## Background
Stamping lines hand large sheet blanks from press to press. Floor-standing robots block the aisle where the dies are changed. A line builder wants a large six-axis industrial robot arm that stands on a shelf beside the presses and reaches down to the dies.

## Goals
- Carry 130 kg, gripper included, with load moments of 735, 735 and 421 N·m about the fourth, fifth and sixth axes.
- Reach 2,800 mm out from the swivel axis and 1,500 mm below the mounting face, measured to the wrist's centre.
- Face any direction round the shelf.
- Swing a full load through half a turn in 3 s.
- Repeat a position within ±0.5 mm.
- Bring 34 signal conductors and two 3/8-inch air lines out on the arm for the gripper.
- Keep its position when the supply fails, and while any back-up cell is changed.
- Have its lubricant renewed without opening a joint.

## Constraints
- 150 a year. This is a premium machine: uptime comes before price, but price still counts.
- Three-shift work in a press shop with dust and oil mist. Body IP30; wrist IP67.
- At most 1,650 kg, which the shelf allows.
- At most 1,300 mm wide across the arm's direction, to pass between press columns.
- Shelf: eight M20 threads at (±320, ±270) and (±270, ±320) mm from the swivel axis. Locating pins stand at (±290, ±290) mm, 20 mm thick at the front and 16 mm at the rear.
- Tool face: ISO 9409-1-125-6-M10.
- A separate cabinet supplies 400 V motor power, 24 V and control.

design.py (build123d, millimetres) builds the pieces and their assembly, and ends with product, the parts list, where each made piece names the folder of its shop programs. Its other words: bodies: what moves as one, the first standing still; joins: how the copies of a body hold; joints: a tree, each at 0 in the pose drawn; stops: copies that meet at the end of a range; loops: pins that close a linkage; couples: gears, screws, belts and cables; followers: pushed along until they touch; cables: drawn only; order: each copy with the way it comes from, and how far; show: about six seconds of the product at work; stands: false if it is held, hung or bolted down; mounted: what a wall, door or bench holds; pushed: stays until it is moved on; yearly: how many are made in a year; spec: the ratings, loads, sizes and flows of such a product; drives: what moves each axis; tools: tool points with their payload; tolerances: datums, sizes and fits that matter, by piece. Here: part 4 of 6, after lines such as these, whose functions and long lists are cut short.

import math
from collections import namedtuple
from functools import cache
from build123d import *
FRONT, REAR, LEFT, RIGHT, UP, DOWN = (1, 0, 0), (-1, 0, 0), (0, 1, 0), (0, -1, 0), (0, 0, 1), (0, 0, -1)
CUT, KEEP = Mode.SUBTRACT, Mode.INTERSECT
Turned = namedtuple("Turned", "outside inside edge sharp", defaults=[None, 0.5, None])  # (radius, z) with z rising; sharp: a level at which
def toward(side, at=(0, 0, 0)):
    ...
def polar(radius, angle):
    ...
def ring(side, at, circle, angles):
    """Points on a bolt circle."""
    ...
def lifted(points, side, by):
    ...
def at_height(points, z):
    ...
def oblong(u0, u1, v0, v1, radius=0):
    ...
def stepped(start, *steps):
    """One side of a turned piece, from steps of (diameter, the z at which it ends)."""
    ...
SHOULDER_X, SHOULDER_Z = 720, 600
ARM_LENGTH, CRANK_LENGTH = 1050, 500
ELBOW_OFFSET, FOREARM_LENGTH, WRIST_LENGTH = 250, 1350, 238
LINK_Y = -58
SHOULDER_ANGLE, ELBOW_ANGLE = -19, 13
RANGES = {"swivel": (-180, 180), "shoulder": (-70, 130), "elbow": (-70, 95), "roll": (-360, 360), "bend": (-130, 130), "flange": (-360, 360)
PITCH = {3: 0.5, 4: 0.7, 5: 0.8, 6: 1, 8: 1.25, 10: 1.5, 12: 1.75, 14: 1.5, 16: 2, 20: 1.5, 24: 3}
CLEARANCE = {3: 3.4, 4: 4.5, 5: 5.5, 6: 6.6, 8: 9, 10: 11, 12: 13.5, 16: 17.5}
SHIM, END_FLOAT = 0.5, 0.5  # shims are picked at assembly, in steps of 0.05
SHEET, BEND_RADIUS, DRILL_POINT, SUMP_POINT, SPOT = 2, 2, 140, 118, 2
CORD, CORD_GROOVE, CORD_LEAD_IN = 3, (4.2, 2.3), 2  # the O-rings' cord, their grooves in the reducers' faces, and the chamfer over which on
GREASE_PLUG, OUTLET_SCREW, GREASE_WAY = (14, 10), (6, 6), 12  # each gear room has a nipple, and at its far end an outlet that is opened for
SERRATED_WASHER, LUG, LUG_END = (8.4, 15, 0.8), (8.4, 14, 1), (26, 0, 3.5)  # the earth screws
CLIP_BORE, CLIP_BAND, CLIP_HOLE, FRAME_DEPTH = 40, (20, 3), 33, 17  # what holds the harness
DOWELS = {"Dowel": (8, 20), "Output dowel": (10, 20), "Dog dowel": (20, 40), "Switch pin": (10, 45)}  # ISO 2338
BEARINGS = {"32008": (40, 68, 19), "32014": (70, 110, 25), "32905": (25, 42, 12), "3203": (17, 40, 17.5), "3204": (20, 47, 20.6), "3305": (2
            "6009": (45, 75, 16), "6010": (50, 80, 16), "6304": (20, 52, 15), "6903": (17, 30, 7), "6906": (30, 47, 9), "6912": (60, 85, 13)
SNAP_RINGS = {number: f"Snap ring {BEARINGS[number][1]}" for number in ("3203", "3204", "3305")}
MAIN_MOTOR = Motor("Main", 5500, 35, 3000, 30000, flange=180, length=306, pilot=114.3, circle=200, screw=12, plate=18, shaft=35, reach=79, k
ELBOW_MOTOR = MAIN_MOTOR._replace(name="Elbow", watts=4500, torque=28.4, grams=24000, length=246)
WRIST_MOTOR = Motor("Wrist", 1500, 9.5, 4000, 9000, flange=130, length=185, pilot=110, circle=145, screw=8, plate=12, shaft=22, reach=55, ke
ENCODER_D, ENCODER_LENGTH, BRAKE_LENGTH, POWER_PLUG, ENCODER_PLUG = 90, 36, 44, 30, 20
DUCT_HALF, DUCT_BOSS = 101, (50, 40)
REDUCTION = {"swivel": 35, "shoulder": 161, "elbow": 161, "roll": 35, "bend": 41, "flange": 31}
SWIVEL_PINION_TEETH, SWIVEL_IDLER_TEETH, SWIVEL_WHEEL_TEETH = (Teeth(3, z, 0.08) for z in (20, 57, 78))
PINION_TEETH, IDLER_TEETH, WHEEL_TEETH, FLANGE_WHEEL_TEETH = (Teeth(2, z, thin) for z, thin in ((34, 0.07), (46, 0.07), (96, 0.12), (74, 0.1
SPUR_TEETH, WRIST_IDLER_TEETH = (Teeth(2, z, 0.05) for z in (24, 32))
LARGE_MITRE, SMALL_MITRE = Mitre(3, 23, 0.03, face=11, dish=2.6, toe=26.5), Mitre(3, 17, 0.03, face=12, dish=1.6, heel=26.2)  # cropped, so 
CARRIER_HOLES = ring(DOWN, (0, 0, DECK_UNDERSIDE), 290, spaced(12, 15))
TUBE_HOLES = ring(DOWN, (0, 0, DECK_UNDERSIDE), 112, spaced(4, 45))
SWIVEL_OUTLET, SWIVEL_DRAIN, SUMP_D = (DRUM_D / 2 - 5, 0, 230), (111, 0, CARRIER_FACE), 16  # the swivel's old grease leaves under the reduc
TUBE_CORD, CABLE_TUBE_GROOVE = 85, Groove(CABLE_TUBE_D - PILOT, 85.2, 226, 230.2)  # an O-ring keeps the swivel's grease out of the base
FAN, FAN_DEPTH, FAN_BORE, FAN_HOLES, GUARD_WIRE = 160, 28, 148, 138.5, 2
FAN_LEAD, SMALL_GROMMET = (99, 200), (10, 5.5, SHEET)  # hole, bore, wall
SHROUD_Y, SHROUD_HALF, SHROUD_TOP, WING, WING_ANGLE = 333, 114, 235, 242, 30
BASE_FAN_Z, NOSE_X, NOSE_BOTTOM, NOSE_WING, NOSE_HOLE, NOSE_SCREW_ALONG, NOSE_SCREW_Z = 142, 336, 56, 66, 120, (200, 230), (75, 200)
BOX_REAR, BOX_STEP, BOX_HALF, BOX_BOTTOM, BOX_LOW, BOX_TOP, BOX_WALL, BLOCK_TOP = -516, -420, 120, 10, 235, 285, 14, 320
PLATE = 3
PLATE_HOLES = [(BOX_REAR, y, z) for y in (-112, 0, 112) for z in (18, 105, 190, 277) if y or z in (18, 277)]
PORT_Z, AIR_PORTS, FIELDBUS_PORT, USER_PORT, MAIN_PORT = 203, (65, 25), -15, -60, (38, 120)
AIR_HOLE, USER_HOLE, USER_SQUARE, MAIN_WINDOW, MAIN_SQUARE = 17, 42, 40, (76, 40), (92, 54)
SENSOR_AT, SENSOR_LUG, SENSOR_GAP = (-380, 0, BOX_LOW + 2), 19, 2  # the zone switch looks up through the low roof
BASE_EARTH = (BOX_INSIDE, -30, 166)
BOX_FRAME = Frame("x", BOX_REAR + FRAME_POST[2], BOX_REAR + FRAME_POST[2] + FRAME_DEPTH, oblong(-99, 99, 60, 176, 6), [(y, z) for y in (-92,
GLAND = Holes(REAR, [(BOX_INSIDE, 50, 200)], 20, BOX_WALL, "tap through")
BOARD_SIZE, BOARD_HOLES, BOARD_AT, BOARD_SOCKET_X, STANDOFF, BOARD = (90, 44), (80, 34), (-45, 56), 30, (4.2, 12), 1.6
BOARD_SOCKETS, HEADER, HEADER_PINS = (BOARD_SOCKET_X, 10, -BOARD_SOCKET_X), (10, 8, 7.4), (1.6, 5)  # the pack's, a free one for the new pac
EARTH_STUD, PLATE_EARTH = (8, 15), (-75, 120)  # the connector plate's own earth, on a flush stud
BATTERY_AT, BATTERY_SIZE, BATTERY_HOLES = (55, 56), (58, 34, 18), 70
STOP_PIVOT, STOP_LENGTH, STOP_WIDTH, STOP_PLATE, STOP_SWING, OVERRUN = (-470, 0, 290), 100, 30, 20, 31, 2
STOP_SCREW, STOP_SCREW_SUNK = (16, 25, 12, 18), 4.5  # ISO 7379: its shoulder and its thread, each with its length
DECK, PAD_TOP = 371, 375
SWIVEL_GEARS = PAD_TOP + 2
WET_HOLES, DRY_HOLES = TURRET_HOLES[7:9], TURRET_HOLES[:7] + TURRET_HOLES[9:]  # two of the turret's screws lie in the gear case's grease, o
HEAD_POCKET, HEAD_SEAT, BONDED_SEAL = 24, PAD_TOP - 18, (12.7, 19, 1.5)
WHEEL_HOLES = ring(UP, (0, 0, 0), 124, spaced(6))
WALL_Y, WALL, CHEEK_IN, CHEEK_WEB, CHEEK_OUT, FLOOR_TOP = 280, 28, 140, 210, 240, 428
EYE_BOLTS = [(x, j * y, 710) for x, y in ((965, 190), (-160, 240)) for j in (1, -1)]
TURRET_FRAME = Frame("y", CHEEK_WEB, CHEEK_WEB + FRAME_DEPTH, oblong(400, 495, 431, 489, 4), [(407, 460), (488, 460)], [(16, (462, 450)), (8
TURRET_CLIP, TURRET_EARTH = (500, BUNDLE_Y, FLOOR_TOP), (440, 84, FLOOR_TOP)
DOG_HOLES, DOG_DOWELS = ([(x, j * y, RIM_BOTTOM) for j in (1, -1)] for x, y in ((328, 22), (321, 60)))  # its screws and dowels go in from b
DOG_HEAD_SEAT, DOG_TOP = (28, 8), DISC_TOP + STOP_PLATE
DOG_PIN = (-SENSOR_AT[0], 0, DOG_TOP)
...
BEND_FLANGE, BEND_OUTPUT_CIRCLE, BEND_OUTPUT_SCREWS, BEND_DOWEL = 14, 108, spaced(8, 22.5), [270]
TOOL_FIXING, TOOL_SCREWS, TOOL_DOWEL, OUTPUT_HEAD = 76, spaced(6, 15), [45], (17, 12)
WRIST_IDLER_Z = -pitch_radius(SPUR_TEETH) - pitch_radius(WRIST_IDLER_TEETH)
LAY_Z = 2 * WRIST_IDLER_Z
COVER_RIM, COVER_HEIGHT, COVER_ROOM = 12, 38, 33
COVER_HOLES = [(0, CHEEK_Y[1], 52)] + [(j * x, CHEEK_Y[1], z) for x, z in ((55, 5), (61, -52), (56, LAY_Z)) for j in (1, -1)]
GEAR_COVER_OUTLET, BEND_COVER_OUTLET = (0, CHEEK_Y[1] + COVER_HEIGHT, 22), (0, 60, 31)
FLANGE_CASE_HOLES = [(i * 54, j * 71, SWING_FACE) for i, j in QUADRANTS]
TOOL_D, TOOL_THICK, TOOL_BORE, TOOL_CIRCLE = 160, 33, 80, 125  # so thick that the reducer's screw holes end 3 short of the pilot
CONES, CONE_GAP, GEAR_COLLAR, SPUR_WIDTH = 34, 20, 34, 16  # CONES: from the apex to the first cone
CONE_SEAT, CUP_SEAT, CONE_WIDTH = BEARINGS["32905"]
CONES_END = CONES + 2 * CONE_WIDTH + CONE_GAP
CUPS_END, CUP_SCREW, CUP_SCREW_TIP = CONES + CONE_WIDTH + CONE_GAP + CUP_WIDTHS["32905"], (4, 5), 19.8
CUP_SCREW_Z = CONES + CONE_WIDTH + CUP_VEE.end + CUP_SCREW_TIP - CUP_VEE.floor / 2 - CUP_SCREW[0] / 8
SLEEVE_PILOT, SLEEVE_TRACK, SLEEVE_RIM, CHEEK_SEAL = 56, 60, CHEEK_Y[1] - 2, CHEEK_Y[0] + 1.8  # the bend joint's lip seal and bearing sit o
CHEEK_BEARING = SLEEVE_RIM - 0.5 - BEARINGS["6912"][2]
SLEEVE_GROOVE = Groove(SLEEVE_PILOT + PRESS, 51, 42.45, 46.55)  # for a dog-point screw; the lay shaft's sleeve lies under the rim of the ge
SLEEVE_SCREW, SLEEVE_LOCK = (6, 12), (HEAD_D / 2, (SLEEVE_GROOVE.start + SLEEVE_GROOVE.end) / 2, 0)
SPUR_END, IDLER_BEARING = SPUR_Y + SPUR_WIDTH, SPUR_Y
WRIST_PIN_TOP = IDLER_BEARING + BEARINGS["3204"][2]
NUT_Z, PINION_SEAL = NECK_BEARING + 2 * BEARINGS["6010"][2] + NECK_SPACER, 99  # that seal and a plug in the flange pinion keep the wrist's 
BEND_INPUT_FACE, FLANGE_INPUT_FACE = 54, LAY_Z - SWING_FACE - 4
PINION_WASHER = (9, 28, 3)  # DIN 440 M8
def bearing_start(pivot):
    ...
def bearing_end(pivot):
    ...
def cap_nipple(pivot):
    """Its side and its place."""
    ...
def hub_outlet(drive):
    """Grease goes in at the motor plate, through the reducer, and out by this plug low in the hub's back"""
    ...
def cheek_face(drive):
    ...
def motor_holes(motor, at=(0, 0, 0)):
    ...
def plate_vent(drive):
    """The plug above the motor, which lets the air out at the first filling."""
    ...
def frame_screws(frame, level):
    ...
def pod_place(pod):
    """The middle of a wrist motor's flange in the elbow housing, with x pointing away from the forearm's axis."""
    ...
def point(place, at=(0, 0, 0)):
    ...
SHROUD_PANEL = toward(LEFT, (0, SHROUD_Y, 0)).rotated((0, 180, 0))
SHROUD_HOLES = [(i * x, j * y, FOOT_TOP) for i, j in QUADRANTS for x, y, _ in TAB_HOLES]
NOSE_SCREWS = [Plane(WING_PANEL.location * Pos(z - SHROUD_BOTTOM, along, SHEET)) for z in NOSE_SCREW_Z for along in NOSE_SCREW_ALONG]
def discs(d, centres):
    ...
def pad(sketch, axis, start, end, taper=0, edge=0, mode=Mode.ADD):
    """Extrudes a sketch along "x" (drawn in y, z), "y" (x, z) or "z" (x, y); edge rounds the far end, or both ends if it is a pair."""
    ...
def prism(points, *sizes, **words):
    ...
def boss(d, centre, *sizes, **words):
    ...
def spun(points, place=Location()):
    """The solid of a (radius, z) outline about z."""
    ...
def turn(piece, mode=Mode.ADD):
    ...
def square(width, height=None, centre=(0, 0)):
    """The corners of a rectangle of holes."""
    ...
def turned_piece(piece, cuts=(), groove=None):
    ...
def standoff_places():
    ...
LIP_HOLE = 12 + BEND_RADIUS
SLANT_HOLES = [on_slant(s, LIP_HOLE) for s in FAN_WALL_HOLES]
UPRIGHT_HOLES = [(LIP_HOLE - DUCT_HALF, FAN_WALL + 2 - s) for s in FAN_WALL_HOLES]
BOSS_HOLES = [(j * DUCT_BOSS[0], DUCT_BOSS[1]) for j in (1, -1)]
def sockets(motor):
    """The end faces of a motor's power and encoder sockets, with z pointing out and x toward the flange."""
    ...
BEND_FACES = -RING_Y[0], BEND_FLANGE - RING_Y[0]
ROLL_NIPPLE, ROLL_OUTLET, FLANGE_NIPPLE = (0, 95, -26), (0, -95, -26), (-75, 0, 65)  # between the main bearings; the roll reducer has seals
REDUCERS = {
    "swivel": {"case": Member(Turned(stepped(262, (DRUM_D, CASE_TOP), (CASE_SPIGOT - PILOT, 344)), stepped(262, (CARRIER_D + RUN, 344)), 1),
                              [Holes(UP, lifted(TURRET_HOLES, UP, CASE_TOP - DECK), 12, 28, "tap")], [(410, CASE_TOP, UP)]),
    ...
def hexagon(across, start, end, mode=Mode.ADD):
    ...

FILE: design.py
def main_connector():
    """A rectangular bulkhead housing for the cabinet's cable; z = 0 is the face on the plate."""
    (width, height), (across, up) = MAIN_WINDOW, MAIN_SQUARE
    with BuildPart() as housing:
        prism(oblong(-across / 2 - 5, across / 2 + 5, -up / 2 - 5, up / 2 + 5, 4), "z", 0, 4)
        prism(oblong(-width / 2 - 3, width / 2 + 3, -height / 2 - 2, height / 2 + 2, 4), "z", 4, 28)
        prism(oblong(1 - width / 2, width / 2 - 1, 1 - height / 2, height / 2 - 1, 3), "z", -20, 0)
        prism(oblong(1 - width / 2, width / 2 - 1, 2 - height / 2, height / 2 - 2, 2), "z", 14, 28, mode=CUT)
        pad(discs(3, [(x, y) for x in range(-30, 31, 12) for y in (-10, 0, 10)]), "z", 14, 24)
        pad(discs(CLEARANCE[4], square(across, up)), "z", 0, 4, mode=CUT)
    return housing.part


@cache
def user_connector():
    """JL05-2A28-21, with its cap."""
    with BuildPart() as housing:
        prism(oblong(-25.5, 25.5, -25.5, 25.5, 4), "z", 0, 4)
        turn(Turned(stepped(-18, (USER_HOLE - 1, 12), (46, 28)), None, 1.5))
        pad(discs(CLEARANCE[4], square(USER_SQUARE)), "z", 0, 4, mode=CUT)
    return housing.part


@cache
def air_port():
    """A bulkhead fitting for the user's air: a threaded port outside, push-in for a hose of 12 inside."""
    with BuildPart() as port:
        hexagon(22, 0, 14)
        boss(16, (0, 0), "z", -22, 0)
        turn(Turned(stepped(-22, (12, -8), (9, 3), (15, 14)), None, 0.1), mode=CUT)
    return port.part


@cache
def gland():
    with BuildPart() as body:
        turn(Turned(stepped(-10, (20, 8), (23, 26)), None, 1))
        hexagon(24, 0, 5)
        boss(13, (0, 0), "z", -10, 26, mode=CUT)
    return body.part


def zone_switch():
    """z = 0 is its sensing face."""
    return turned_piece(Turned(stepped(-48, (18, 0))))


def battery():
    (length, width, height), ear = BATTERY_SIZE, BATTERY_HOLES / 2 + 4
    with BuildPart() as box:
        prism(oblong(-length / 2, length / 2, -width / 2, width / 2, 3), "z", 0, height, edge=2)
        prism(oblong(-ear, ear, -8, 8, 3), "z", 0, 3)
        pad(discs(CLEARANCE[3], [(j * BATTERY_HOLES / 2, 0) for j in (1, -1)]), "z", 0, 3, mode=CUT)
    return box.part


@cache
def board_socket():
    """z = 0 is the face on the battery board."""
    (length, width, height), (d, pitch) = HEADER, HEADER_PINS
    with BuildPart() as header:
        prism(oblong(-length / 2, length / 2, -width / 2, width / 2), "z", 0, height)
        pad(discs(d, [(j * pitch / 2, 0) for j in (1, -1)]), "z", -BOARD - 1, 0)
    return header.part


def socket_place(socket):
    return toward(socket.side, (JUNCTION_X[socket.side == FRONT], socket.y, socket.z)).location


def junction_block():
    """A die-cast box with a lid and two feet."""
    (rear, front), (right, left) = JUNCTION_X, JUNCTION_Y
    with BuildPart() as block:
        prism(oblong(rear, front, right, left, 2), "z", FLOOR_TOP, JUNCTION_TOP)
        prism(oblong(rear + 1, front - 1, right + 1, left - 1, 2), "z", JUNCTION_TOP, JUNCTION_TOP + 4, edge=1.5)
        prism(oblong(rear - 26, front + 26, right + 6, left - 30, 4), "z", FLOOR_TOP, FLOOR_TOP + 3)
        pad(discs(CLEARANCE[6], [p[:2] for p in JUNCTION_HOLES]), "z", FLOOR_TOP, FLOOR_TOP + 3, mode=CUT)
        add([spun(oblong(0, JUNCTION_PLUGS[s.plug][0] / 2, -1, SOCKET_LENGTH), socket_place(s)) for s in JUNCTION_SOCKETS.values()])
        pad(discs(11, [p[1:] for p in EARTH_TAILS]), "x", front - 1, EARTH_TAILS[0][0], edge=1.5)
    return block.part


@cache
def straight_plug(name):
    """A keyed round plug with a coupling nut; z = 0 is the face that its socket stands on."""
    d, nut, length = JUNCTION_PLUGS[name]
    return turned_piece(Turned(stepped(2, (nut, 0.45 * length), (nut - 3, 0.8 * length), (0.75 * nut, length)), stepped(2, (d, SOCKET_LENGTH), (0, length)), 0.5))


@cache
def earth_lug():
    bore, outside, thickness = LUG
    with BuildPart() as lug:
        boss(outside, (0, 0), "z", 0, thickness)
        prism(oblong(0, LUG_END[0] - 6, -3, 3), "z", 0, thickness)
        boss(2 * LUG_END[2] - 0.4, LUG_END[1:], "x", LUG_END[0] - 12, LUG_END[0])
        boss(bore, (0, 0), "z", 0, thickness, mode=CUT)
    return lug.part


@cache
def cable_clip():
    """A rubber-lined band round the bundle, which runs along x; its tab points to -y."""
    width, thickness = CLIP_BAND
    centre = (0, CLIP_BORE / 2 + thickness)
    with BuildPart() as clip:
        boss(CLIP_BORE + 2 * thickness - 0.2, centre, "x", -width / 2, width / 2)
        prism([(width / 2, 0), (-width / 2, 0), (-width / 2, -CLIP_HOLE - 10, 6), (width / 2, -CLIP_HOLE - 10, 6)], "z", 0, SHEET)
        boss(CLIP_BORE, centre, "x", -width / 2, width / 2, mode=CUT)
        boss(SERRATED_WASHER[0], (0, -CLIP_HOLE), "z", 0, SHEET, mode=CUT)
    return clip.part


def entry_frame(frame):
    """It splits, so that cables go in with their plugs on, and its inserts grip each of them."""
    with BuildPart() as body:
        prism(frame.plan, frame.axis, frame.start, frame.end, edge=1.5)
        for d, centre in [*((d + 0.2, at) for d, at in frame.cables), *((CLEARANCE[5], screw) for screw in frame.screws)]:
            boss(d, centre, frame.axis, frame.start, frame.end, mode=CUT)
    return body.part


@cache
def grommet(hole, bore, wall):
    """z = 0 is the wall's outer face."""
    return turned_piece(Turned(stepped(-wall - 2, (hole + 1.6, -wall), (hole, 0), (hole + 5, 2)), stepped(-wall - 2, (bore, 2)), 0.3))


# ---------------------------------------------------------------- Places, in the order of assembly

SHELF = -(SHOULDER_Z + polar(ARM_LENGTH, SHOULDER_ANGLE)[1] + polar(ELBOW_OFFSET - TOOL_D / 2 + 1, ELBOW_ANGLE)[1] - polar(FOREARM_LENGTH + WRIST_LENGTH, ELBOW_ANGLE)[0])
BASE = TURRET = Pos(0, 0, SHELF) * Rot(0, 0, 180)
ARM = TURRET * Pos(SHOULDER_X, 0, SHOULDER_Z) * Rot(0, -SHOULDER_ANGLE, 0)
CRANK = TURRET * Pos(SHOULDER_X, 0, SHOULDER_Z) * Rot(0, -ELBOW_ANGLE, 0)
LINK = CRANK * Pos(0, LINK_Y, CRANK_LENGTH) * Rot(0, ELBOW_ANGLE - SHOULDER_ANGLE, 0)
FOREARM = ARM * Pos(ARM_LENGTH, 0, 0) * Rot(0, SHOULDER_ANGLE - ELBOW_ANGLE, 0)
SHAFTS = FOREARM * Pos(ELBOW_OFFSET, 0, 0)
WRIST = SHAFTS * Pos(0, 0, -FOREARM_LENGTH)
TOOL = WRIST * Pos(0, 0, -WRIST_LENGTH)

PLACES, BODIES, SCREWS, MOTORS = {}, {}, {}, {}
JOINS, JOINTS, COUPLES, LOOPS = [], [], [], []
Gear = namedtuple("Gear", "joint copy place teeth")


def on(frame, side, at=(0, 0, 0)):
    return frame * toward(side, at).location


def up(place, z):
    return place * Pos(0, 0, z)


def way(frame, side=UP):
    return [round(v, 6) for v in Vector(point(frame, side)) - frame.position]


def fit(name, body, *places):
    """Gives copies of a piece their places and their body, and returns their names."""
    before = len(PLACES.setdefault(name, []))
    PLACES[name] += places
    copies = [f"{name}-{before + k + 1}" for k in range(len(places))]
    BODIES.setdefault(body, []).extend(copies)
    return copies


def put(copies, frame, travel, side=UP):
    return {"put": copies, "from": way(frame, side), "travel": travel}


def first(copies):
    return {"put": copies}


def group(name, steps, frame, travel, side=UP):
    """Builds a group aside, then brings it in."""
    return [{"group": name, "steps": steps}, put([f"@{name}"], frame, travel, side)]


def pressed(copies, into):
    JOINS.extend([copy, into, "press"] for copy in copies)
    return copies


def screws(body, frame, side, seats, d, length, sunk=0, button=False):
    """The step that drives screws whose heads bear at the seats."""
    # Screws go in with thread-locker, which also seals those that open into a grease room, and the flat joints of those rooms get liquid gasket; neither is a piece
    name = f"{'Button screw' if button else 'Screw'} M{d}x{length}"
    SCREWS[name] = f"{'ISO7380' if button else 'ISO4762'} M{d}x{length}"
    return put(fit(name, body, *(on(frame, side, p) for p in seats)), frame, length + sunk + 2, side)


def clinch_nuts(body, frame, side, seats, sheet, d=5):
    return put(pressed(fit(f"Clinch nut M{d}", body, *(on(frame, side, p) for p in seats)), sheet), frame, 5, side)


def bearing(number, place, inner, outer):
    """Both rings of a bearing; inner and outer are the body and the copy that each sits on, or only the body of a ring that floats."""
    rings = []
    for role, (body, *seat) in (("inner", inner), ("outer", outer)):
        ring_copy = fit(f"Bearing {number} {role}", body, place)
        rings += pressed(ring_copy, *seat) if seat else ring_copy
    return rings


def seal_step(name, place, holder, travel, side=UP):
    return put(pressed(fit(name, holder[0], place), holder[1]), place, travel, side)


def dowel_step(name, holder, frame, side, *seats):
    """Dowels that are pressed in by half their length."""
    return put(pressed(fit(name, holder[0], *(up(on(frame, side, p), -DOWELS[name][1] / 2) for p in seats)), holder[1]), frame, DOWELS[name][1], side)


def nipple(body, frame, side, at):
    return put(fit("Grease nipple", body, on(frame, side, at)), frame, 10, side)


def grease_plug(body, frame, side, at):
    return put(fit("Grease plug", body, on(frame, side, at)), frame, 12, side)


def outlet_screw(body, frame, side, at):
    return screws(body, frame, side, [at], *OUTLET_SCREW, button=True)


def earth_steps(body, place, length=None):
    """An earth lead's own screw of this length, or the nut on its stud; the washer's teeth bite through the paint."""
    lug = up(place, SERRATED_WASHER[2])
    return [put(fit("Serrated washer", body, place), place, 15), put(fit("Earth lug", body, lug), place, 15),
            screws(body, lug, UP, [(0, 0, LUG[2])], 8, length) if length else put(fit("Earth nut", body, up(lug, LUG[2])), place, 15)]


def clip_steps(body, place, *moves):
    return [{"put": fit("Cable clip", body, place), "path": [way(place, move) for move in moves]}, screws(body, place, UP, [(0, -CLIP_HOLE, SHEET)], 8, 12)]


def junction_plug_step(socket):
    """The trunks' plugs come down between the swivel's clamp and the junction box, the shoulder motor's between the box and the floor's cove."""
    plug = fit(socket.plug, "turret", TURRET * socket_place(socket))
    if socket.plug == "Trunk plug" or socket == JUNCTION_SOCKETS["shoulder power"]:
        return {"put": plug, "path": [way(TURRET, move) for move in ((20 * socket.side[0], 0, 0), (0, 0, 220))]}
    return put(plug, TURRET, 100 if socket.side == REAR else 15, socket.side)


def grommet_step(name, body, place, wall):
    [copy] = fit(name, body, place)
    JOINS.append([copy, wall, "snap"])
    return put([copy], place, 20)


def hinge(name, carrier, body, place, pose=0):
    limits = {"range": [end - pose for end in RANGES[name]], "after": {axis: 0 for axis in RANGES if axis != name}} if name in RANGES else {}
    JOINTS.append({"name": name, "type": "hinge", "on": carrier, "moves": body, "at": point(place), "axis": way(place), **limits})


def meshed(gear, place, teeth):
    """A gear's place, turned so that its teeth fall between those of another; and its ratio to that one."""
    axes = Vector(way(gear.place)), Vector(way(place))
    aim = place.position - gear.place.position + axes[1] - axes[0]
    angles = [math.degrees(math.atan2(v.dot(Vector(way(p, LEFT))), v.dot(Vector(way(p, FRONT))))) for p, v in ((gear.place, aim), (place, -aim))]
    ratio = math.copysign(gear.teeth.count / teeth.count, axes[0].cross(aim).dot(axes[1].cross(-aim)))
    return place * Rot(0, 0, angles[1] - ratio * angles[0] - 180 / teeth.count), ratio


def geared(gear, joint, carrier, name, place, teeth):
    """Fits a gear that meshes with another, on a hinge of its own."""
    place, ratio = meshed(gear, place, teeth)
    [copy] = fit(name, joint, place)
    hinge(joint, carrier, joint, place)
    COUPLES.append({"follows": joint, "drive": gear.joint, "ratio": ratio, "between": [copy, gear.copy]})
    return Gear(joint, copy, place, teeth)


def spline_link(shaft, carrier, socket, place):
    """A shaft that turns with the socket it is splined into, though the two ride on different links."""
    hinge(shaft, carrier, shaft, place)
    LOOPS.append({"between": [shaft, socket], "at": point(place, (50, 0, 0)), "axis": way(place)})


def reducer_steps(axis, place, case, carrier, shaft, shaft_on, sense):
    """A reducer with its O-rings; case, carrier and shaft are the bodies that its three members belong to."""
    bodies = {"case": case, "carrier": carrier, "input": shaft}
    copies = {role: fit(f"{axis.title()} reducer {role}", body, place)[0] for role, body in bodies.items()}
    hinge(shaft, shaft_on, shaft, place)
    COUPLES.append({"follows": shaft, "drive": axis, "ratio": sense * REDUCTION[axis], "between": [copies["input"], copies["case" if shaft_on == carrier else "carrier"]], "unit": True})
    return [first(list(copies.values())),
            *(put(fit(f"O-ring {bore}", bodies[role], up(on(place, side, (0, 0, z)), CORD / 2 - CORD_GROOVE[1])), place, 30, side) for role in bodies for bore, z, side in REDUCERS[axis][role].cords)]


def motor_step(axis, motor, body, place, shaft, turned=None):
    """A motor's four parts; turned is the place of the gear on its key."""
    spin = Rot(0, 0, math.degrees(math.atan2(*(Vector(way(turned or place, FRONT)).dot(Vector(way(place, side))) for side in (LEFT, FRONT)))))
    copies = [fit(f"{motor.name} motor {part}", shaft if part == "rotor" else body, place * spin if part == "rotor" else place)[0] for part in ("stator", "rotor", "brake", "encoder")]
    MOTORS[axis] = motor, place, copies
    return first(copies)


def motor_fixing(axis, body, length, power_turn=0, encoder_turn=0):
    """A motor's screws and its two plugs."""
    motor, place, _ = MOTORS[axis]
    plugs = [(name, place * seat * Rot(0, 0, turn)) for name, seat, turn in zip(("Power plug", "Encoder plug"), sockets(motor), (power_turn, encoder_turn))]
    return [screws(body, place, UP, motor_holes(motor, (0, 0, motor.plate)), motor.screw, length), *(put(fit(name, body, seat), seat, 20) for name, seat in plugs)]


def fan_steps(body, place):
    return [put(fit("Fan", body, place), place, 20), put(fit("Fan guard", body, up(place, FAN_DEPTH)), place, 20),
            screws(body, place, UP, at_height(square(FAN_HOLES), FAN_DEPTH + GUARD_WIRE), 4, 35, button=True)]


def duct_steps(axis, plates, wall, wall_holes):
    """Two plates, each a name, a place and its outer side, on the motor's bosses; then the wall with its fan between them."""
    def outer_screws(holes, d, length):
        return [screws("turret", place, side, at_height(holes, SHEET * (side == UP)), d, length, button=True) for _, place, side in plates]

    channel = fit("Fan wall", "turret", wall)
    nuts = [clinch_nuts("turret", wall, (0, -j, 0), [(s, j * (DUCT_HALF - SHEET), -LIP_HOLE) for s in FAN_WALL_HOLES], *channel) for j in (1, -1)]
    nuts += [clinch_nuts("turret", wall, DOWN, at_height(square(FAN_HOLES, centre=(FAN_ALONG, 0)), 0), *channel, 4)]
    return [*(put(fit(name, "turret", place), place, 10, side) for name, place, side in plates), *outer_screws(BOSS_HOLES, 6, 10),
            *group(f"{axis} fan", [first(channel), *nuts, *fan_steps("turret", wall * Pos(FAN_ALONG, 0, SHEET))], wall, 30), *outer_screws(wall_holes, 5, 8)]


def connector_steps(name, body, place, holes, plate):
    return [clinch_nuts(body, place, DOWN, at_height(holes, -PLATE), plate, 4), put(fit(name, body, place), place, 25), screws(body, place, UP, at_height(holes, 4), 4, 10)]


def port_steps(body, frame, side, user, air, plate):
    """The user's connector and air ports, on the outer face of a plate."""
    inward = tuple(-Vector(side))
    return [*connector_steps("User connector", body, on(frame, side, user), square(USER_SQUARE), plate),
            put(fit("Air port", body, *(on(frame, side, p) for p in air)), frame, 25, side),
            put(fit("Port nut", body, *(on(frame, inward, p) for p in lifted(air, inward, PLATE))), frame, 25, inward)]


MAIN_CONNECTOR = on(BASE, REAR, (BOX_REAR - PLATE, *MAIN_PORT))
BOARD_PLACE = on(BASE, FRONT, (BOX_REAR - PLATE + STANDOFF[1], *BOARD_AT))
SENSOR_FACE = DOG_PIN[2] - DOWELS["Switch pin"][1] - SENSOR_GAP
BATTERY = on(BASE, FRONT, (BOX_REAR - PLATE + STANDOFF[1], *BATTERY_AT))


def base_steps():
    steps, on_shrouds = [first(fit("Base", "base", BASE)), grease_plug("base", BASE, FRONT, SWIVEL_OUTLET)], []
    for j, turned in ((1, 0), (-1, 180)):
        seats, side = [(s.origin.X, j * s.origin.Y, s.origin.Z) for s in NOSE_SCREWS], (NOSE_SCREWS[0].z_dir.X, j * NOSE_SCREWS[0].z_dir.Y, 0)
        shroud = fit("Side shroud", "base", BASE * Rot(0, 0, turned))
        sheet = BASE * Rot(0, 0, turned) * SHROUD_PANEL.location
        steps += group(shroud[0].lower(), [first(shroud), clinch_nuts("base", BASE, tuple(-Vector(side)), lifted(seats, side, -SHEET), *shroud),
                                           clinch_nuts("base", sheet, DOWN, at_height(square(FAN_HOLES, centre=(0, BASE_FAN_Z)), 0), *shroud, 4),
                                           grommet_step("Small grommet", "base", sheet * Pos(*FAN_LEAD, SHEET), *shroud)], BASE, 220)
        on_shrouds += [screws("base", BASE, side, lifted(seats, side, SHEET), 5, 8, button=True), *fan_steps("base", on(BASE, (0, j, 0), (0, j * (SHROUD_Y + SHEET), BASE_FAN_Z)))]
    steps += [screws("base", BASE, UP, lifted(SHROUD_HOLES, UP, SHEET), 6, 12), put(fit("Front shroud", "base", BASE), BASE, 200), *on_shrouds]
    outside = BOX_REAR - PLATE
    plate = [first(fit("Connector plate", "base", BASE)),
             put(pressed(fit("Standoff", "base", *(on(BASE, FRONT, (outside, y, z)) for y, z in standoff_places())), "Connector plate-1"), BASE, 15, REAR),
             put(pressed(fit("Earth stud", "base", on(BASE, FRONT, (outside, *PLATE_EARTH))), "Connector plate-1"), BASE, 20, REAR), *earth_steps("base", on(BASE, FRONT, (BOX_REAR, *PLATE_EARTH))),
             *group("battery board", [first(fit("Battery board", "base", BOARD_PLACE)),
                                      put(pressed(fit("Board socket", "base", *(BOARD_PLACE * Pos(x, 0, BOARD) for x in BOARD_SOCKETS)), "Battery board-1"), BASE, 10, FRONT)], BASE, 20, FRONT), screws("base", BOARD_PLACE, UP, at_height(square(*BOARD_HOLES), BOARD), 3, 6),
             put(fit("Battery", "base", BATTERY), BASE, 20, FRONT), screws("base", BATTERY, UP, [(j * BATTERY_HOLES / 2, 0, 3) for j in (1, -1)], 3, 8),
             *connector_steps("Main connector", "base", MAIN_CONNECTOR, square(*MAIN_SQUARE), "Connector plate-1"),
             *port_steps("base", BASE, REAR, (outside, USER_PORT, PORT_Z), [(outside, y, PORT_Z) for y in (*AIR_PORTS, FIELDBUS_PORT)], "Connector plate-1"),
             put(pressed(fit("Frame stud", "base", *(on(BASE, FRONT, p) for p in frame_screws(BOX_FRAME, outside))), "Connector plate-1"), BASE, 15, REAR),
             put(fit("Frame post", "base", *(on(BASE, FRONT, p) for p in frame_screws(BOX_FRAME, BOX_REAR))), BASE, 15, FRONT),
             put(fit("Box cable frame", "base", BASE), BASE, 30, FRONT), screws("base", BASE, FRONT, frame_screws(BOX_FRAME, BOX_FRAME.end), 5, 25)]
    box = [put(fit("Gland", "base", on(BASE, FRONT, *lifted(GLAND.points, FRONT, BOX_WALL))), BASE, 12, FRONT),
           put(fit("Zone switch", "base", BASE * Pos(*SENSOR_AT[:2], SENSOR_FACE)), BASE, 40),
           *(put(fit("Switch nut", "base", on(BASE, side, p)), BASE, 28, side) for side, p in ((UP, SENSOR_AT), (DOWN, *lifted([SENSOR_AT], DOWN, SENSOR_LUG))))]
    return [*steps, *box, *earth_steps("base", on(BASE, REAR, BASE_EARTH) * Rot(0, 0, -90), 12),
            *group("connector plate", plate, BASE, 160, REAR), screws("base", BASE, REAR, lifted(PLATE_HOLES, REAR, PLATE), 5, 12)]


def dog_steps():
    """The dog is screwed and dowelled to the turret from below, before the turret goes on."""
    turret, dog = fit("Turret", "turret", TURRET), fit("Swivel dog", "turret", TURRET)
    pin = pressed(fit("Switch pin", "turret", up(TURRET * Pos(*DOG_PIN), -DOWELS["Switch pin"][1])), *dog)
    dowels = pressed(fit("Dog dowel", "turret", *(TURRET * Pos(*p) for p in at_height(DOG_DOWELS, DOG_TOP - DOWELS["Dog dowel"][1]))), *turret)
    return [first(turret), *group("dog", [first(dog), put(pin, BASE, 50)], TURRET, 80, FRONT), put(dowels, TURRET, 50, DOWN),
            screws("turret", TURRET, DOWN, lifted(DOG_HOLES, UP, DOG_HEAD_SEAT[1]), 16, 35, DOG_HEAD_SEAT[1])]


def stop_steps():
    """The lever on the base swings freely on its screw until the dog has pushed it against a block."""
    pivot = BASE * Pos(*STOP_PIVOT)
    JOINTS.append({"name": "stop lever", "type": "hinge", "on": "base", "moves": "stop lever", "at": point(pivot), "axis": way(pivot), "range": [-STOP_SWING, STOP_SWING]})
    return [put(fit("Stop lever", "stop lever", pivot), BASE, 40), put(fit("Shoulder screw", "base", up(pivot, -STOP_SCREW_SUNK)), BASE, 50)]


def idler_steps(gear, number, seat, pin):
    [snap] = fit(SNAP_RINGS[number], gear.joint, up(seat, BEARINGS[number][2]))
    JOINS.append([snap, gear.copy, "snap"])
    return [first([gear.copy]), put(bearing(number, seat, pin, (gear.joint, gear.copy)), seat, 35), put([snap], seat, 10)]


def swivel_steps():
    hinge("swivel", "base", "turret", BASE)
    tube = [first(fit("Cable tube", "base", BASE)), put(fit(f"O-ring {TUBE_CORD}", "base", up(BASE, (CABLE_TUBE_GROOVE.start + CABLE_TUBE_GROOVE.end) / 2)), BASE, 230)]
    seats = at_height(DRY_HOLES, HEAD_SEAT) + at_height(WET_HOLES, HEAD_SEAT + BONDED_SEAL[2])
    steps = [*group("swivel reducer", reducer_steps("swivel", BASE, "turret", "base", "swivel wheel", "turret", -1), BASE, 100), screws("base", BASE, DOWN, CARRIER_HOLES, 16, 55),
             *group("cable tube", tube, BASE, 450, DOWN), screws("base", BASE, DOWN, lifted(TUBE_HOLES, DOWN, 10), 6, 20),
             *group("turret", dog_steps(), BASE, 200), put(fit("Bonded seal", "turret", *(TURRET * Pos(*p) for p in at_height(WET_HOLES, HEAD_SEAT))), BASE, 25),
             screws("turret", TURRET, UP, seats, 12, 60, PAD_TOP - HEAD_SEAT)]
    plane, motor = up(TURRET, SWIVEL_GEARS), TURRET * Pos(SWIVEL_MOTOR_X, 0, SWIVEL_MOTOR_Z) * Rot(0, 0, -90)
    wheel = Gear("swivel wheel", fit("Swivel wheel", "swivel wheel", plane)[0], plane, SWIVEL_WHEEL_TEETH)
    idler = geared(wheel, "swivel idler", "turret", "Swivel idler", plane * Pos(SWIVEL_IDLER_X, 0, 0), SWIVEL_IDLER_TEETH)
    pinion = geared(idler, "swivel motor", "turret", "Swivel pinion", plane * Pos(SWIVEL_MOTOR_X, 0, 0), SWIVEL_PINION_TEETH)
    stud = TURRET * Pos(SWIVEL_IDLER_X, 0, 0)
    pin = pressed(fit("Swivel idler pin", "turret", stud), "Turret-1")  # idler pins have a transition fit, and are shut in under their cover
    washers = [put(fit("Support washer", "turret", up(stud, SWIVEL_IDLER_SEAT - k * SUPPORT_WASHER[2])), BASE, 20, DOWN) for k in (1, 2)]
    duct = [("Swivel duct side", on(TURRET, FRONT, (SWIVEL_MOTOR_X + k * (DUCT_HALF + SHEET / 2) - SHEET / 2, 0, SWIVEL_MOTOR_Z)), side) for k, side in ((1, UP), (-1, DOWN))]
    wall = TURRET * Plane(origin=(SWIVEL_MOTOR_X, -DUCT_HALF, SWIVEL_MOTOR_Z + FAN_WALL + 2), x_dir=DOWN, z_dir=RIGHT).location
    [hole] = SWIVEL_PINION_CUTS
    lock = on(pinion.place, hole.side, hole.points[0])
    return [*steps, put(bearing("6828", up(TURRET, PAD_TOP - 18), (wheel.joint, "Swivel reducer input-1"), ("turret", "Turret-1")), BASE, 100), put([wheel.copy], BASE, 80), screws(wheel.joint, plane, UP, at_height(WHEEL_HOLES, 30), 8, 45),
            *group("swivel idler", [*idler_steps(idler, "3305", up(stud, SWIVEL_IDLER_SEAT), ("turret", *pin)), put(pin, BASE, 50), *washers], BASE, 50),
            dowel_step("Dowel", ("turret", "Turret-1"), TURRET, UP, DOWEL_AT),
            put(fit("Swivel gear case", "turret", TURRET), BASE, 80), screws("turret", TURRET, UP, at_height(GEAR_CASE_HOLES[2:], GEAR_CASE_TOP - SPOT), 8, 75),
            put(fit("Clamp bracket", "turret", TURRET), BASE, 30), screws("turret", TURRET, UP, at_height(BRACKET_HOLES, GEAR_CASE_TOP + BRACKET), 8, 80),
            put(fit("Swivel cable clamp", "turret", TURRET), TURRET, 20, FRONT), screws("turret", TURRET, FRONT, frame_screws(SWIVEL_CLAMP, SWIVEL_CLAMP.end), 5, 25),
            put(pressed(fit("Swivel seal", "turret", on(TURRET, DOWN, (0, 0, GEAR_CASE_TOP + 6))), "Swivel gear case-1"), BASE, 20), nipple("turret", TURRET, UP, GEAR_CASE_NIPPLE),
            grease_plug("turret", TURRET, UP, GEAR_CASE_VENT), put(pressed(fit("Tube liner", "base", BASE), "Cable tube-1"), BASE, 260),
            *group("swivel motor", [motor_step("swivel", MAIN_MOTOR, "turret", motor, pinion.joint, pinion.place), put([pinion.copy], BASE, 70, DOWN),
                                    put(fit("Set screw", pinion.joint, lock), lock, 12),
                                    put(bearing("6304", up(pinion.place, PINION_BEARING), (pinion.joint, pinion.copy), ("turret",)), BASE, 20, DOWN)], BASE, 220),
            *motor_fixing("swivel", "turret", 40, 0, -90), *duct_steps("swivel", duct, wall, UPRIGHT_HOLES),
            *stop_steps(), put(fit("Junction block", "turret", TURRET), BASE, 50), screws("turret", TURRET, UP, lifted(JUNCTION_HOLES, UP, 3), 6, 12),
            *map(junction_plug_step, JUNCTION_SOCKETS.values()),
            *earth_steps("turret", TURRET * Pos(*TURRET_EARTH) * Rot(0, 0, 180), 12), *clip_steps("turret", TURRET * Pos(*TURRET_CLIP), (0, 0, 40)),
            *(step for side, shift in ((LEFT, 0), (RIGHT, -TURRET_FRAME.start - TURRET_FRAME.end))
              for step in (put(fit("Turret cable frame", "turret", TURRET * Pos(0, shift, 0)), TURRET, 20, side), screws("turret", TURRET, side, frame_screws(TURRET_FRAME, side[1] * TURRET_FRAME.end), 5, 25))),
            put(fit("Eye bolt", "turret", *(TURRET * Pos(*p) * Rot(0, 0, turn) for p, turn in zip(EYE_BOLTS, (0, 90, 90, 90)))), BASE, 40)]

def main_drive_steps(axis, body, motor, pose):
    """Reducer, motor plate, motor and duct on one cheek of the turret."""
    drive, title, shaft = DRIVES[axis], axis.title(), f"{axis} motor"
    j = drive.side[1]
    cheek = on(TURRET, drive.side, cheek_face(drive))
    plate, hub = up(cheek, CASE_FLANGE), cheek * Rot(0, 0, -j * pose)
    hinge(axis, "turret", body, on(TURRET, RIGHT, (SHOULDER_X, 0, SHOULDER_Z)), pose)
    unit = reducer_steps(axis, cheek, "turret", body, shaft, "turret", -j)
    place = up(plate, MOTOR_PLATE) * Rot(0, 0, -90 * j)
    PLACES[f"{title} reducer carrier"], PLACES[f"{title} reducer input"] = [hub], [cheek * Rot(0, 0, -90 * j)]
    plates = [(name, on(TURRET, (0, 0, j), (SHOULDER_X, j * MOTOR_Y, SHOULDER_Z + k * (DUCT_HALF + SHEET / 2) - j * SHEET / 2)), (0, 0, j * k))
              for name, k in ((f"{title} duct roof", 1), ("Duct floor", -1))]
    (u, v), (du, dv) = FAN_WALL_START, polar(1, 90 - FAN_WALL_SLANT)
    wall = TURRET * Plane(origin=(SHOULDER_X + u, j * (MOTOR_Y + v), SHOULDER_Z), x_dir=(du, j * dv, 0), z_dir=(-dv, j * du, 0)).location
    cover, end = fit(f"{title} motor plate", "turret", plate), up(place, motor.length - ENCODER_LENGTH)
    return [*group(f"{axis} reducer", unit, cheek, 120), screws(body, hub, UP, ring(UP, (0, 0, HUB_SCREW_SEAT), drive.carrier_circle, HUB_SCREWS), 16, 150, 17),
            put(cover, cheek, 30), screws("turret", plate, UP, ring(UP, (0, 0, PLATE_RIM - 10), drive.circle, drive.angles), 12, 60, 10),
            put(pressed(fit("Input seal", "turret", on(plate, DOWN, (0, 0, 18))), *cover), cheek, 25), nipple("turret", plate, UP, (NIPPLE_RADIUS, 0, MOTOR_PLATE)),
            grease_plug("turret", plate, UP, plate_vent(drive)),
            {**motor_step(axis, motor, "turret", place, shaft), "from": way(cheek), "travel": 90}, *motor_fixing(axis, "turret", 30, 90 * j, 90 * j),
            put(fit("Duct end", "turret", end), end, 150, FRONT), screws("turret", end, UP, at_height(END_PLATE_HOLES, SHEET), 6, 10, button=True), *duct_steps(axis, plates, wall, SLANT_HOLES)]


def pivot_steps(name, pivot, place, eye, fork):
    """A seal, its ring and a tapered bearing in each ear of the fork, the pin through them and the eye, then the shims and caps; eye is a body, fork a body and a copy."""
    ears, end, steps = [on(place, side) for side in (LEFT, RIGHT)], bearing_end(pivot), []
    for ear in ears:
        steps += [seal_step(pivot.seal, on(ear, DOWN, (0, 0, bearing_start(pivot) - 1)), fork, 50, DOWN), put(fit(f"{name} seal ring", eye, up(ear, pivot.eye)), ear, 55),
                  put(bearing(pivot.bearing, up(ear, bearing_start(pivot)), (eye,), fork), ear, 40)]
    steps += [put(fit(f"{name} pin", eye, ears[0]), ears[1], 2 * pivot.outer + 5), put(fit(f"{name} washer", eye, up(ears[0], end)), ears[0], 15),
              screws(eye, ears[0], UP, [(0, 0, end + pivot.head[1])], *pivot.bolt, button=pivot == LINK_PIVOT)]
    for ear in ears:
        cap = up(ear, pivot.outer)
        steps += [put(fit(pivot.shim, fork[0], up(ear, end)), ear, 20), put(fit(f"{name} cap", fork[0], cap), ear, 25), nipple(fork[0], cap, *cap_nipple(pivot)),
                  screws(fork[0], cap, UP, ring(UP, (0, 0, pivot.rim), pivot.circle, pivot.screws), pivot.thread, {6: 20, 8: 25}[pivot.thread])]
    return steps


def end_screw(body, place, z):
    """The washer and screw that keep a gear or bearing on the end of a shaft."""
    return [put(fit("Pinion washer", body, up(place, z)), place, 10), screws(body, place, UP, [(0, 0, z + PINION_WASHER[2])], 8, 16, button=True)]


def gear_shim(gear, face, travel):
    return put(fit("Gear shim", gear.joint, up(gear.place, face - SHIM)), gear.place, travel)


def cone_steps(gear, holder, between, travel):
    """A small mitre gear with its shim, its two tapered bearings and the spacer and shim of their cones; between is what parts their cups."""
    place, shaft = gear.place, (gear.joint, gear.copy)
    return [first([gear.copy]), gear_shim(gear, CONES, travel), put(bearing("32905", up(place, CONES), shaft, holder), place, travel),
            put(fit("Cone spacer", gear.joint, up(place, CONES + CONE_WIDTH)), place, travel),
            put(fit("Cone shim", gear.joint, up(place, CONES_END - CONE_WIDTH - SHIM)), place, travel), put(between, place, travel),
            put(bearing("32905", on(place, DOWN, (0, 0, CONES_END)), shaft, holder), place, travel)]


def sleeve_steps(shaft, spur, holder):
    """A mitre shaft in its two bearings and their sleeve, with its spur gear."""
    sleeve = pressed(fit("Bearing sleeve", holder[0], shaft.place), holder[1])
    return [*cone_steps(shaft, (holder[0], *sleeve), sleeve, 75), put([spur.copy], shaft.place, 30), *end_screw(shaft.joint, shaft.place, SPUR_END)]


def wrist_reducer_steps(axis, gear, face, *bodies):
    return [*reducer_steps(axis, gear.place, *bodies), *group(gear.joint, [first([gear.copy]), gear_shim(gear, face, 45)], gear.place, 50, DOWN),
            screws(gear.joint, gear.place, UP, [(0, 0, face + 46)], 8, 20, 30)]


def wrist_steps():
    """The steps that build the wrist onto the roll reducer, and the two mitre pinions that the long shafts drive."""
    drum, nose, cross, lay = on(WRIST, RIGHT), on(WRIST, DOWN, (0, 0, LAY_Z)), on(WRIST, LEFT), on(WRIST, LEFT, (0, 0, LAY_Z))
    hinge("roll", "forearm", "wrist", WRIST)
    hinge("bend", "wrist", "swing", drum)
    hinge("flange", "swing", "flange", nose)
    base, swing = ("wrist", *fit("Wrist base", "wrist", WRIST)), ("swing", *fit("Swing housing", "swing", WRIST))
    bend_gear = Gear("bend gear", *fit("Bend gear", "bend gear", drum), drum, LARGE_MITRE)
    bend_unit = wrist_reducer_steps("bend", bend_gear, BEND_INPUT_FACE, "swing", "wrist", "bend gear", "wrist", 1)
    bend = geared(bend_gear, "bend pinion", "wrist", "Bend pinion", WRIST, LARGE_MITRE)
    flange_gear = Gear("flange gear", *fit("Flange gear", "flange gear", nose), nose, SMALL_MITRE)
    flange_unit = wrist_reducer_steps("flange", flange_gear, FLANGE_INPUT_FACE, "swing", "flange", "flange gear", "swing", 1)
    lay_shaft = geared(flange_gear, "lay shaft", "swing", "Mitre shaft", lay, SMALL_MITRE)
    lay_spur = Gear("lay shaft", *fit("Wrist spur", "lay shaft", lay_shaft.place), lay_shaft.place, SPUR_TEETH)
    stud = on(WRIST, LEFT, (0, 0, WRIST_IDLER_Z))
    idler = geared(lay_spur, "wrist idler", "swing", "Wrist idler", stud, WRIST_IDLER_TEETH)
    cross_spur = geared(idler, "cross spur", "swing", "Wrist spur", cross, SPUR_TEETH)
    cross_shaft = Gear("cross shaft", *fit("Mitre shaft", "cross shaft", cross_spur.place), cross_spur.place, SMALL_MITRE)
    spline_link("cross shaft", "wrist", "cross spur", cross_spur.place)
    flange = geared(cross_shaft, "flange pinion", "wrist", "Flange pinion", WRIST, SMALL_MITRE)
    width, hollow = BEARINGS["6010"][2], (bend.joint, bend.copy)
    cartridge = [*cone_steps(flange, hollow, fit("Cup spacer", bend.joint, up(WRIST, CONES + CONE_WIDTH)), 125), put(fit("Small lock nut", flange.joint, up(WRIST, CONES_END)), WRIST, 80),
                 put(pressed(fit("Pinion plug", flange.joint, on(WRIST, DOWN, (0, 0, CONES - 12))), flange.copy), WRIST, 20, DOWN)]
    pinions = [first([bend.copy]), seal_step("Inner seal", on(WRIST, DOWN, (0, 0, PINION_SEAL)), hollow, 80), *group("flange pinion", cartridge, WRIST, 140, DOWN),
               *(put(fit("Cup screw", bend.joint, up(on(bend.place, side, (0, 0, CUP_SCREW_Z)), CUP_SCREW_TIP + CUP_SCREW[1])), bend.place, 10, side) for side in (FRONT, REAR)),
               put(fit("Pinion shim", bend.joint, up(WRIST, NECK_BEARING - SHIM)), WRIST, 165), put(bearing("6010", up(WRIST, NECK_BEARING), hollow, base), WRIST, 165),
               put(fit("Pinion spacer", bend.joint, up(WRIST, NECK_BEARING + width)), WRIST, 150), put(fit("Neck spacer", "wrist", up(WRIST, NECK_BEARING + width)), WRIST, 150),
               put(bearing("6010", up(WRIST, NUT_Z - width), hollow, base), WRIST, 85), put(fit("Lock nut", bend.joint, up(WRIST, NUT_Z)), WRIST, 70)]
    pin, head_seat = pressed(fit("Wrist idler pin", "swing", stud), swing[1]), OUTPUT_HEAD[1]
    tool = ("flange", *fit("Tool flange", "flange", TOOL))
    flange_unit += [*group("tool flange", [first([tool[1]]), dowel_step("Output dowel", tool, TOOL, UP, *ring(UP, (0, 0, TOOL_THICK), TOOL_FIXING, TOOL_DOWEL))], WRIST, 15, DOWN),
                    screws("flange", WRIST, UP, ring(UP, (0, 0, SWING_FACE - head_seat), TOOL_FIXING, TOOL_SCREWS), 10, 60, head_seat + 4), nipple("swing", nose, REAR, FLANGE_NIPPLE)]
    cover = up(drum, BEND_FACES[1])
    neck = [first([base[1]]), *group("wrist pinions", pinions, WRIST, 210), put(fit("Neck spacer", "wrist", up(WRIST, NUT_Z)), WRIST, 80),
            put(fit("Neck shim", "wrist", up(WRIST, NUT_Z + NECK_SPACER)), WRIST, 15), dowel_step("Dowel", base, WRIST, UP, WRIST_DOWEL), nipple("wrist", WRIST, REAR, HEAD_NIPPLE)]
    fork = [first([swing[1]]), seal_step("Outer seal", up(cross, CHEEK_SEAL), swing, 30), put(bearing("6912", up(cross, CHEEK_BEARING), ("wrist", "Bearing sleeve-1"), swing), cross, 25)]
    steps = [*group("wrist base", neck, WRIST, 140, DOWN), screws("wrist", WRIST, DOWN, ring(UP, (0, 0, WRIST_TOP - WRIST_FLANGE), WRIST_CIRCLE, WRIST_SCREWS), 8, 30, 10),
             *group("swing housing", fork, WRIST, 200, DOWN), *group("cross shaft", sleeve_steps(cross_shaft, cross_spur, base), cross, 75),
             put(fit("Sleeve screw", "wrist", on(WRIST, FRONT, (SLEEVE_GROOVE.floor / 2 + SLEEVE_SCREW[1], *SLEEVE_LOCK[1:]))), WRIST, 32, FRONT),
             *group("lay shaft", sleeve_steps(lay_shaft, lay_spur, swing), cross, 75), put(pin, cross, 25),
             *group("wrist idler", idler_steps(idler, "3204", up(stud, IDLER_BEARING), ("swing", *pin)), cross, 25), *end_screw("swing", stud, WRIST_PIN_TOP),
             dowel_step("Output dowel", base, WRIST, RIGHT, *ring(RIGHT, (0, OUTPUT_Y, 0), BEND_OUTPUT_CIRCLE, BEND_DOWEL)),
             *group("bend reducer", bend_unit, drum, 85), screws("wrist", drum, UP, ring(UP, (0, 0, 116 - head_seat), BEND_OUTPUT_CIRCLE, BEND_OUTPUT_SCREWS), 10, 60, head_seat + 4),
             put(fit("Bend cover", "swing", cover), drum, 15), screws("swing", drum, DOWN, ring(UP, (0, 0, SPOT - RING_Y[1]), BEND_CIRCLE, BEND_SCREWS), 8, 60), outlet_screw("swing", cover, UP, BEND_COVER_OUTLET),
             *group("flange reducer", flange_unit, nose, 30), screws("swing", WRIST, DOWN, lifted(FLANGE_CASE_HOLES, DOWN, 12), 10, 25),
             put(fit("Gear cover", "swing", WRIST), cross, 35), screws("swing", WRIST, LEFT, lifted(COVER_HOLES, LEFT, 10), 6, 20, COVER_HEIGHT - 10), outlet_screw("swing", WRIST, LEFT, GEAR_COVER_OUTLET)]
    return steps, {"bend": bend, "flange": flange}


def pod_steps(axis, wheel):
    """The idler, the cover and the motor of one pod."""
    pod = FOREARM * pod_place(PODS[axis])
    seat = pod * Pos(POD_IDLER, 0, POD_GEARS)
    idler = geared(wheel, f"{axis} idler", "forearm", "Idler", seat, IDLER_TEETH)
    pinion = geared(idler, f"{axis} motor", "forearm", "Motor pinion", up(pod, POD_GEARS), PINION_TEETH)
    pin = pressed(fit("Idler pin", "forearm", seat), "Elbow housing-1")
    place = pod * Rot(0, 0, {"roll": -90, "bend": 90, "flange": -90}[axis])
    under, moves = on(pinion.place, DOWN), [(0, 0, IDLER_SHOULDER + 0.5), (45, 0, 0), (0, 0, 70)]
    motor = [motor_step(axis, WRIST_MOTOR, "forearm", place, pinion.joint, pinion.place), put([pinion.copy], pod, 50, DOWN), put(fit("Pinion washer", pinion.joint, under), under, 10),
             screws(pinion.joint, under, UP, [(0, 0, PINION_WASHER[2])], 8, 20)]
    return [{"group": idler.joint, "steps": idler_steps(idler, "3203", seat, ("forearm", *pin))}, {"put": [f"@{idler.joint}"], "path": [way(pod, move) for move in moves]}, put(pin, pod, 70),
            put(fit("Pod cover", "forearm", pod), pod, 20), screws("forearm", pod, UP, POD_HOLES, 6, 25), outlet_screw("forearm", pod, UP, POD_OUTLET),
            *group(pinion.joint, motor, pod, 75), *motor_fixing(axis, "forearm", 25, *[-90 if axis == "bend" else 90] * 2)]


def forearm_steps():
    wrist, pinions = wrist_steps()
    housing, face = ("forearm", *fit("Elbow housing", "forearm", FOREARM)), up(SHAFTS, ROLL_FACE)
    roll_unit = reducer_steps("roll", face, "forearm", "wrist", "roll shaft", "forearm", 1)
    wheels, shafts = {}, {}
    for axis, pod in PODS.items():
        joint, place = f"{axis} shaft", up(pinions[axis].place, FOREARM_LENGTH) if axis in pinions else SHAFTS
        wheels[axis], shafts[axis] = Gear(joint, *fit(f"{axis.title()} wheel", joint, place), place, pod.wheel), (joint, *fit(f"{axis.title()} shaft", joint, place))
        if axis in pinions:
            spline_link(joint, "forearm", pinions[axis].joint, place)
    # The shafts are built up on the tube, from the outer one in; each stands on the press's anvil while its wheel goes on, so that no ball takes the force
    hubs = {axis: put(pressed([wheels[axis].copy], shafts[axis][1]), SHAFTS, 50) for axis in PODS}
    carrier = ("forearm", *fit("Shaft carrier", "forearm", SHAFTS))
    hanger = [first([carrier[1]]), put(fit(f"O-ring {MOUTH_CORD}", "forearm", up(SHAFTS, (SHAFT_CARRIER_GROOVE.start + SHAFT_CARRIER_GROOVE.end) / 2)), SHAFTS, 100),
              put(bearing("6009", up(SHAFTS, ROLL_BEARING - 16), shafts["roll"], carrier), SHAFTS, 35), seal_step("Outer seal", up(SHAFTS, ROLL_SEAL), carrier, 15), put([shafts["roll"][1]], SHAFTS, 140, DOWN)]
    stack = [first(fit("Forearm tube", "forearm", SHAFTS)), *group("roll shaft", hanger, SHAFTS, 650), screws("forearm", SHAFTS, UP, lifted(SHAFT_CARRIER_HOLES, DOWN, 7), 6, 25, 7), hubs["roll"]]
    for axis, outer, number, top, seal, seal_at in (("bend", "roll", "6906", BEND_BEARING, "Middle seal", BEND_SEAL), ("flange", "bend", "6903", FLANGE_BEARING, "Inner seal", FLANGE_SEAL)):
        rings = bearing(number, up(SHAFTS, top - BEARINGS[number][2]), shafts[axis], wheels[outer][:2])
        stack += [*group(f"{axis} shaft", [first([shafts[axis][1]]), put(rings, SHAFTS, 50)], SHAFTS, 1020), seal_step(seal, up(SHAFTS, seal_at), wheels[outer][:2], 45), hubs[axis]]
    stack.append(put(bearing("6005", up(SHAFTS, CHAMBER_TOP), wheels["flange"][:2], ("forearm",)), SHAFTS, 20))
    outside = -LEVER_HALF - 3 - PLATE
    outlet = [first(fit("User plate", "forearm", FOREARM)), *port_steps("forearm", FOREARM, RIGHT, (OUTLET_X, outside, OUTLET_PORT_Z), [(x, outside, OUTLET_AIR_Z) for x in OUTLET_AIR_X], "User plate-1")]
    clip = on(FOREARM, RIGHT, LEVER_CLIP) * Rot(0, 0, 180)
    clamp = [put(fit("Cable clip", "forearm", clip), FOREARM, 120, REAR), screws("forearm", FOREARM, LEFT, lifted([LEVER_CLIP_HOLE], RIGHT, CLIP_SCREW_SUNK), 8, 20, CLIP_SCREW_SUNK, button=True),
             {"put": fit("Clip nut", "forearm", clip * Pos(0, -CLIP_HOLE, SHEET)), "path": [way(FOREARM, move) for move in ((0, -15, 0), (-120, 0, 0))]}]
    return [first([housing[1]]), *clamp, *group("forearm tube", stack, SHAFTS, 250, DOWN),
            screws("forearm", SHAFTS, DOWN, ring(UP, (0, 0, FLANGE_BACK), TUBE_CIRCLE, TUBE_SCREWS), 10, 40),
            *group("roll reducer", roll_unit, SHAFTS, 260, DOWN), screws("forearm", face, DOWN, ring(UP, (0, 0, -ROLL_CASE_LENGTH), ROLL_CIRCLE, ROLL_SCREWS), 8, 80),
            nipple("forearm", face, LEFT, ROLL_NIPPLE), outlet_screw("forearm", face, RIGHT, ROLL_OUTLET),
            *wrist, *(step for axis in PODS for step in pod_steps(axis, wheels[axis])), nipple("forearm", FOREARM, FRONT, HOUSING_NIPPLE),
            *(grommet_step("Large grommet", "forearm", on(FOREARM, side, (MOTOR_CABLE_HOLE[0], side[1] * LEVER_HALF, MOTOR_CABLE_HOLE[1])), housing[1]) for side in (LEFT, RIGHT)),
            put(fit("Tower cover", "forearm", FOREARM), FOREARM, 10), screws("forearm", FOREARM, UP, lifted(TOWER_HOLES, UP, PLATE), 6, 12),
            put(fit("Lever cover", "forearm", FOREARM), FOREARM, 10, REAR), screws("forearm", FOREARM, REAR, lifted(LEVER_COVER_HOLES, REAR, PLATE), 5, 12),
            *group("user outlet", outlet, FOREARM, 30, RIGHT), screws("forearm", FOREARM, RIGHT, lifted(USER_PLATE_HOLES, RIGHT, PLATE), 5, 12)]


def linkage_steps():
    """The lower arm and the crank with their drives, then the forearm, and the link that closes the parallelogram."""
    arm, crank, link = (("arm", *fit("Lower arm", "arm", ARM)), ("crank", *fit("Crank", "crank", CRANK)), ("link", *fit("Link", "link", LINK)))
    housing, far_end = ("forearm", "Elbow housing-1"), FOREARM * Pos(0, LINK_Y, CRANK_LENGTH)
    # The elbow drive turns the crank, and the forearm keeps the crank's angle. The controller also holds shoulder and elbow within 70 of each other, which no range can say
    hinge("elbow pivot", "arm", "forearm", on(FOREARM, RIGHT))
    hinge("link pivot", "crank", "link", on(LINK, RIGHT))
    LOOPS.append({"between": ["link", "forearm"], "at": point(far_end), "axis": way(far_end, RIGHT)})
    plugs = pressed(fit("Link plug", "link", *(LINK * Pos(x, 0, z) for x, z in LINK_CORE_HOLES)), link[1])
    inside = [first([arm[1]]), *clip_steps("arm", ARM * Pos(*ARM_CLIP), (0, 0, 35), (-560, 0, 0)), *earth_steps("arm", ARM * Pos(*ARM_EARTH) * Rot(0, 0, 180), 12),
              put(fit("Window liner", "arm", ARM), ARM, 60, FRONT), screws("arm", ARM, FRONT, lifted(LINER_HOLES, FRONT, PLATE), 5, 12),
              put(fit("Stop pad", "arm", on(ARM, FOLD_SIDE, FOLD_PAD)), ARM, 16, FOLD_SIDE), grease_plug("arm", ARM, RIGHT, hub_outlet(DRIVES["shoulder"]))]
    return [*group("crank", [first([crank[1]]), grease_plug("crank", CRANK, LEFT, hub_outlet(DRIVES["elbow"]))], CRANK, 400), *group("lower arm", inside, ARM, 480, FRONT),
            *main_drive_steps("shoulder", "arm", MAIN_MOTOR, SHOULDER_ANGLE), *main_drive_steps("elbow", "crank", ELBOW_MOTOR, ELBOW_ANGLE),
            put(fit("Stop pad", "arm", *(ARM * Pos(x, y, POST_TOP) for x, y in ARM_POSTS)), ARM, 16), put(fit("Stop pad", "arm", on(ARM, DOWN, ARM_LUG)), ARM, 16, DOWN),
            put(fit("Stop pad", "crank", on(CRANK, REAR, CRANK_PAD)), CRANK, 16, REAR),
            *group("forearm", forearm_steps(), ARM, 300, FRONT), *pivot_steps("Elbow", ELBOW_PIVOT, ARM * Pos(ARM_LENGTH, 0, 0), "forearm", arm),
            *group("link", [first([link[1]]), put(plugs, LINK, 15)], LINK, 150),
            *pivot_steps("Link", LINK_PIVOT, CRANK * Pos(0, LINK_Y, CRANK_LENGTH), "link", crank), *pivot_steps("Link", LINK_PIVOT, far_end, "link", housing),
            put(fit("Arm cover", "arm", ARM), ARM, 10), screws("arm", ARM, UP, lifted(ARM_COVER_HOLES, UP, PLATE), 5, 12)]


ORDER = [*base_steps(), *swivel_steps(), *linkage_steps()]


# ---------------------------------------------------------------- Pieces

BLUE, BLACK = "#5c83c4 paint", "black paint"
IRON, ALUMINIUM, SHEET_STEEL, GEAR_STEEL, SHAFT_STEEL = "ductile iron", "aluminium A356", "steel DC01", "case-hardening steel 16MnCr5", "alloy steel 42CrMo4"
MADE = [(IRON, BLUE, ["Base", "Turret", "Swivel gear case", "Shoulder motor plate", "Elbow motor plate", "Lower arm", "Crank", "Wrist base", "Swing housing"]),
        (ALUMINIUM, BLUE, ["Link", "Elbow housing", "Forearm tube", "Gear cover"]),
        ("aluminium 6061-T6", BLUE, ["Pod cover", "Bend cover", "Link cap", "Elbow cap"]),
        ("aluminium 6061-T6", "aluminium", ["Shaft carrier"]),
        (SHEET_STEEL, BLACK, ["Side shroud", "Front shroud", "Fan wall", "Shoulder duct roof", "Elbow duct roof", "Duct floor", "Duct end", "Swivel duct side", "User plate"]),
        (SHEET_STEEL, BLUE, ["Connector plate", "Arm cover", "Tower cover", "Lever cover"]),
        ("structural steel S355", BLUE, ["Swivel dog"]),
        ("structural steel S355", "zinc steel", ["Stop lever"]),
        ("structural steel S355", "steel", ["Elbow washer", "Link washer"]),
        ("bearing steel 100Cr6", "steel", ["Elbow seal ring", "Link seal ring"]),
        (GEAR_STEEL, "steel", ["Swivel wheel", "Swivel idler", "Swivel pinion", "Motor pinion", "Idler", "Roll wheel", "Bend wheel", "Flange wheel", "Bend pinion", "Bend gear", "Flange pinion",
                               "Flange gear", "Mitre shaft", "Wrist spur", "Wrist idler"]),
        (SHAFT_STEEL, "steel", ["Roll shaft", "Bend shaft", "Flange shaft", "Elbow pin", "Link pin", "Idler pin", "Swivel idler pin", "Wrist idler pin"]),
        ("steel C45", "steel", ["Cable tube", "Bearing sleeve", "Neck spacer", "Pinion spacer", "Cone spacer", "Cup spacer"]),
        ("steel C45", "#c9ad55 zinc", ["Tool flange"]),
        ("FR4", "green", ["Battery board"]),
        ("mild steel S235", BLACK, ["Clamp bracket"]),
        ("acetal (POM)", "black plastic", ["Tube liner"]),
        ("PA12", "black plastic", ["Window liner"])]
REDUCER_GRAMS = {"swivel": (34000, 42000, 5000), "shoulder": (37000, 60000, 1400), "elbow": (27000, 39000, 1400), "roll": (6500, 8500, 1500), "bend": (4300, 5200, 380), "flange": (4200, 2700, 380)}
MOTOR_SHARE = {"stator": 0.58, "rotor": 0.28, "brake": 0.12, "encoder": 0.02}
PAINTED_OVER = ("M5x12", "M6x20", "M6x25", "M8x25", "M8x30", "M8x60", "M8x75", "M8x80", "M10x25", "M10x40", "M12x60")  # the top coat follows assembly
LISTED_BEARINGS, SEALED_BEARINGS = ("6005",), ("6009", "6010", "6903", "6906")


def thread(d, pitch, start, end, male=True):
    return {"male": male, "d": d, "pitch": pitch, "from": list(start), "to": list(end)}


def axial_thread(d, pitch, start, end, male=True):
    return [thread(d, pitch, (0, 0, start), (0, 0, end), male)]


def tapped(cuts):
    return [thread(holes.d, PITCH[holes.d], p, lifted([p], holes.side, -holes.depth)[0], False) for holes in cuts if holes.kind == "tap" for p in holes.points]


def bought(name, finish, material, grams, threads=()):
    return {"bought": name, "finish": finish, "material": material, "grams": grams, **({"threads": list(threads)} if threads else {})}
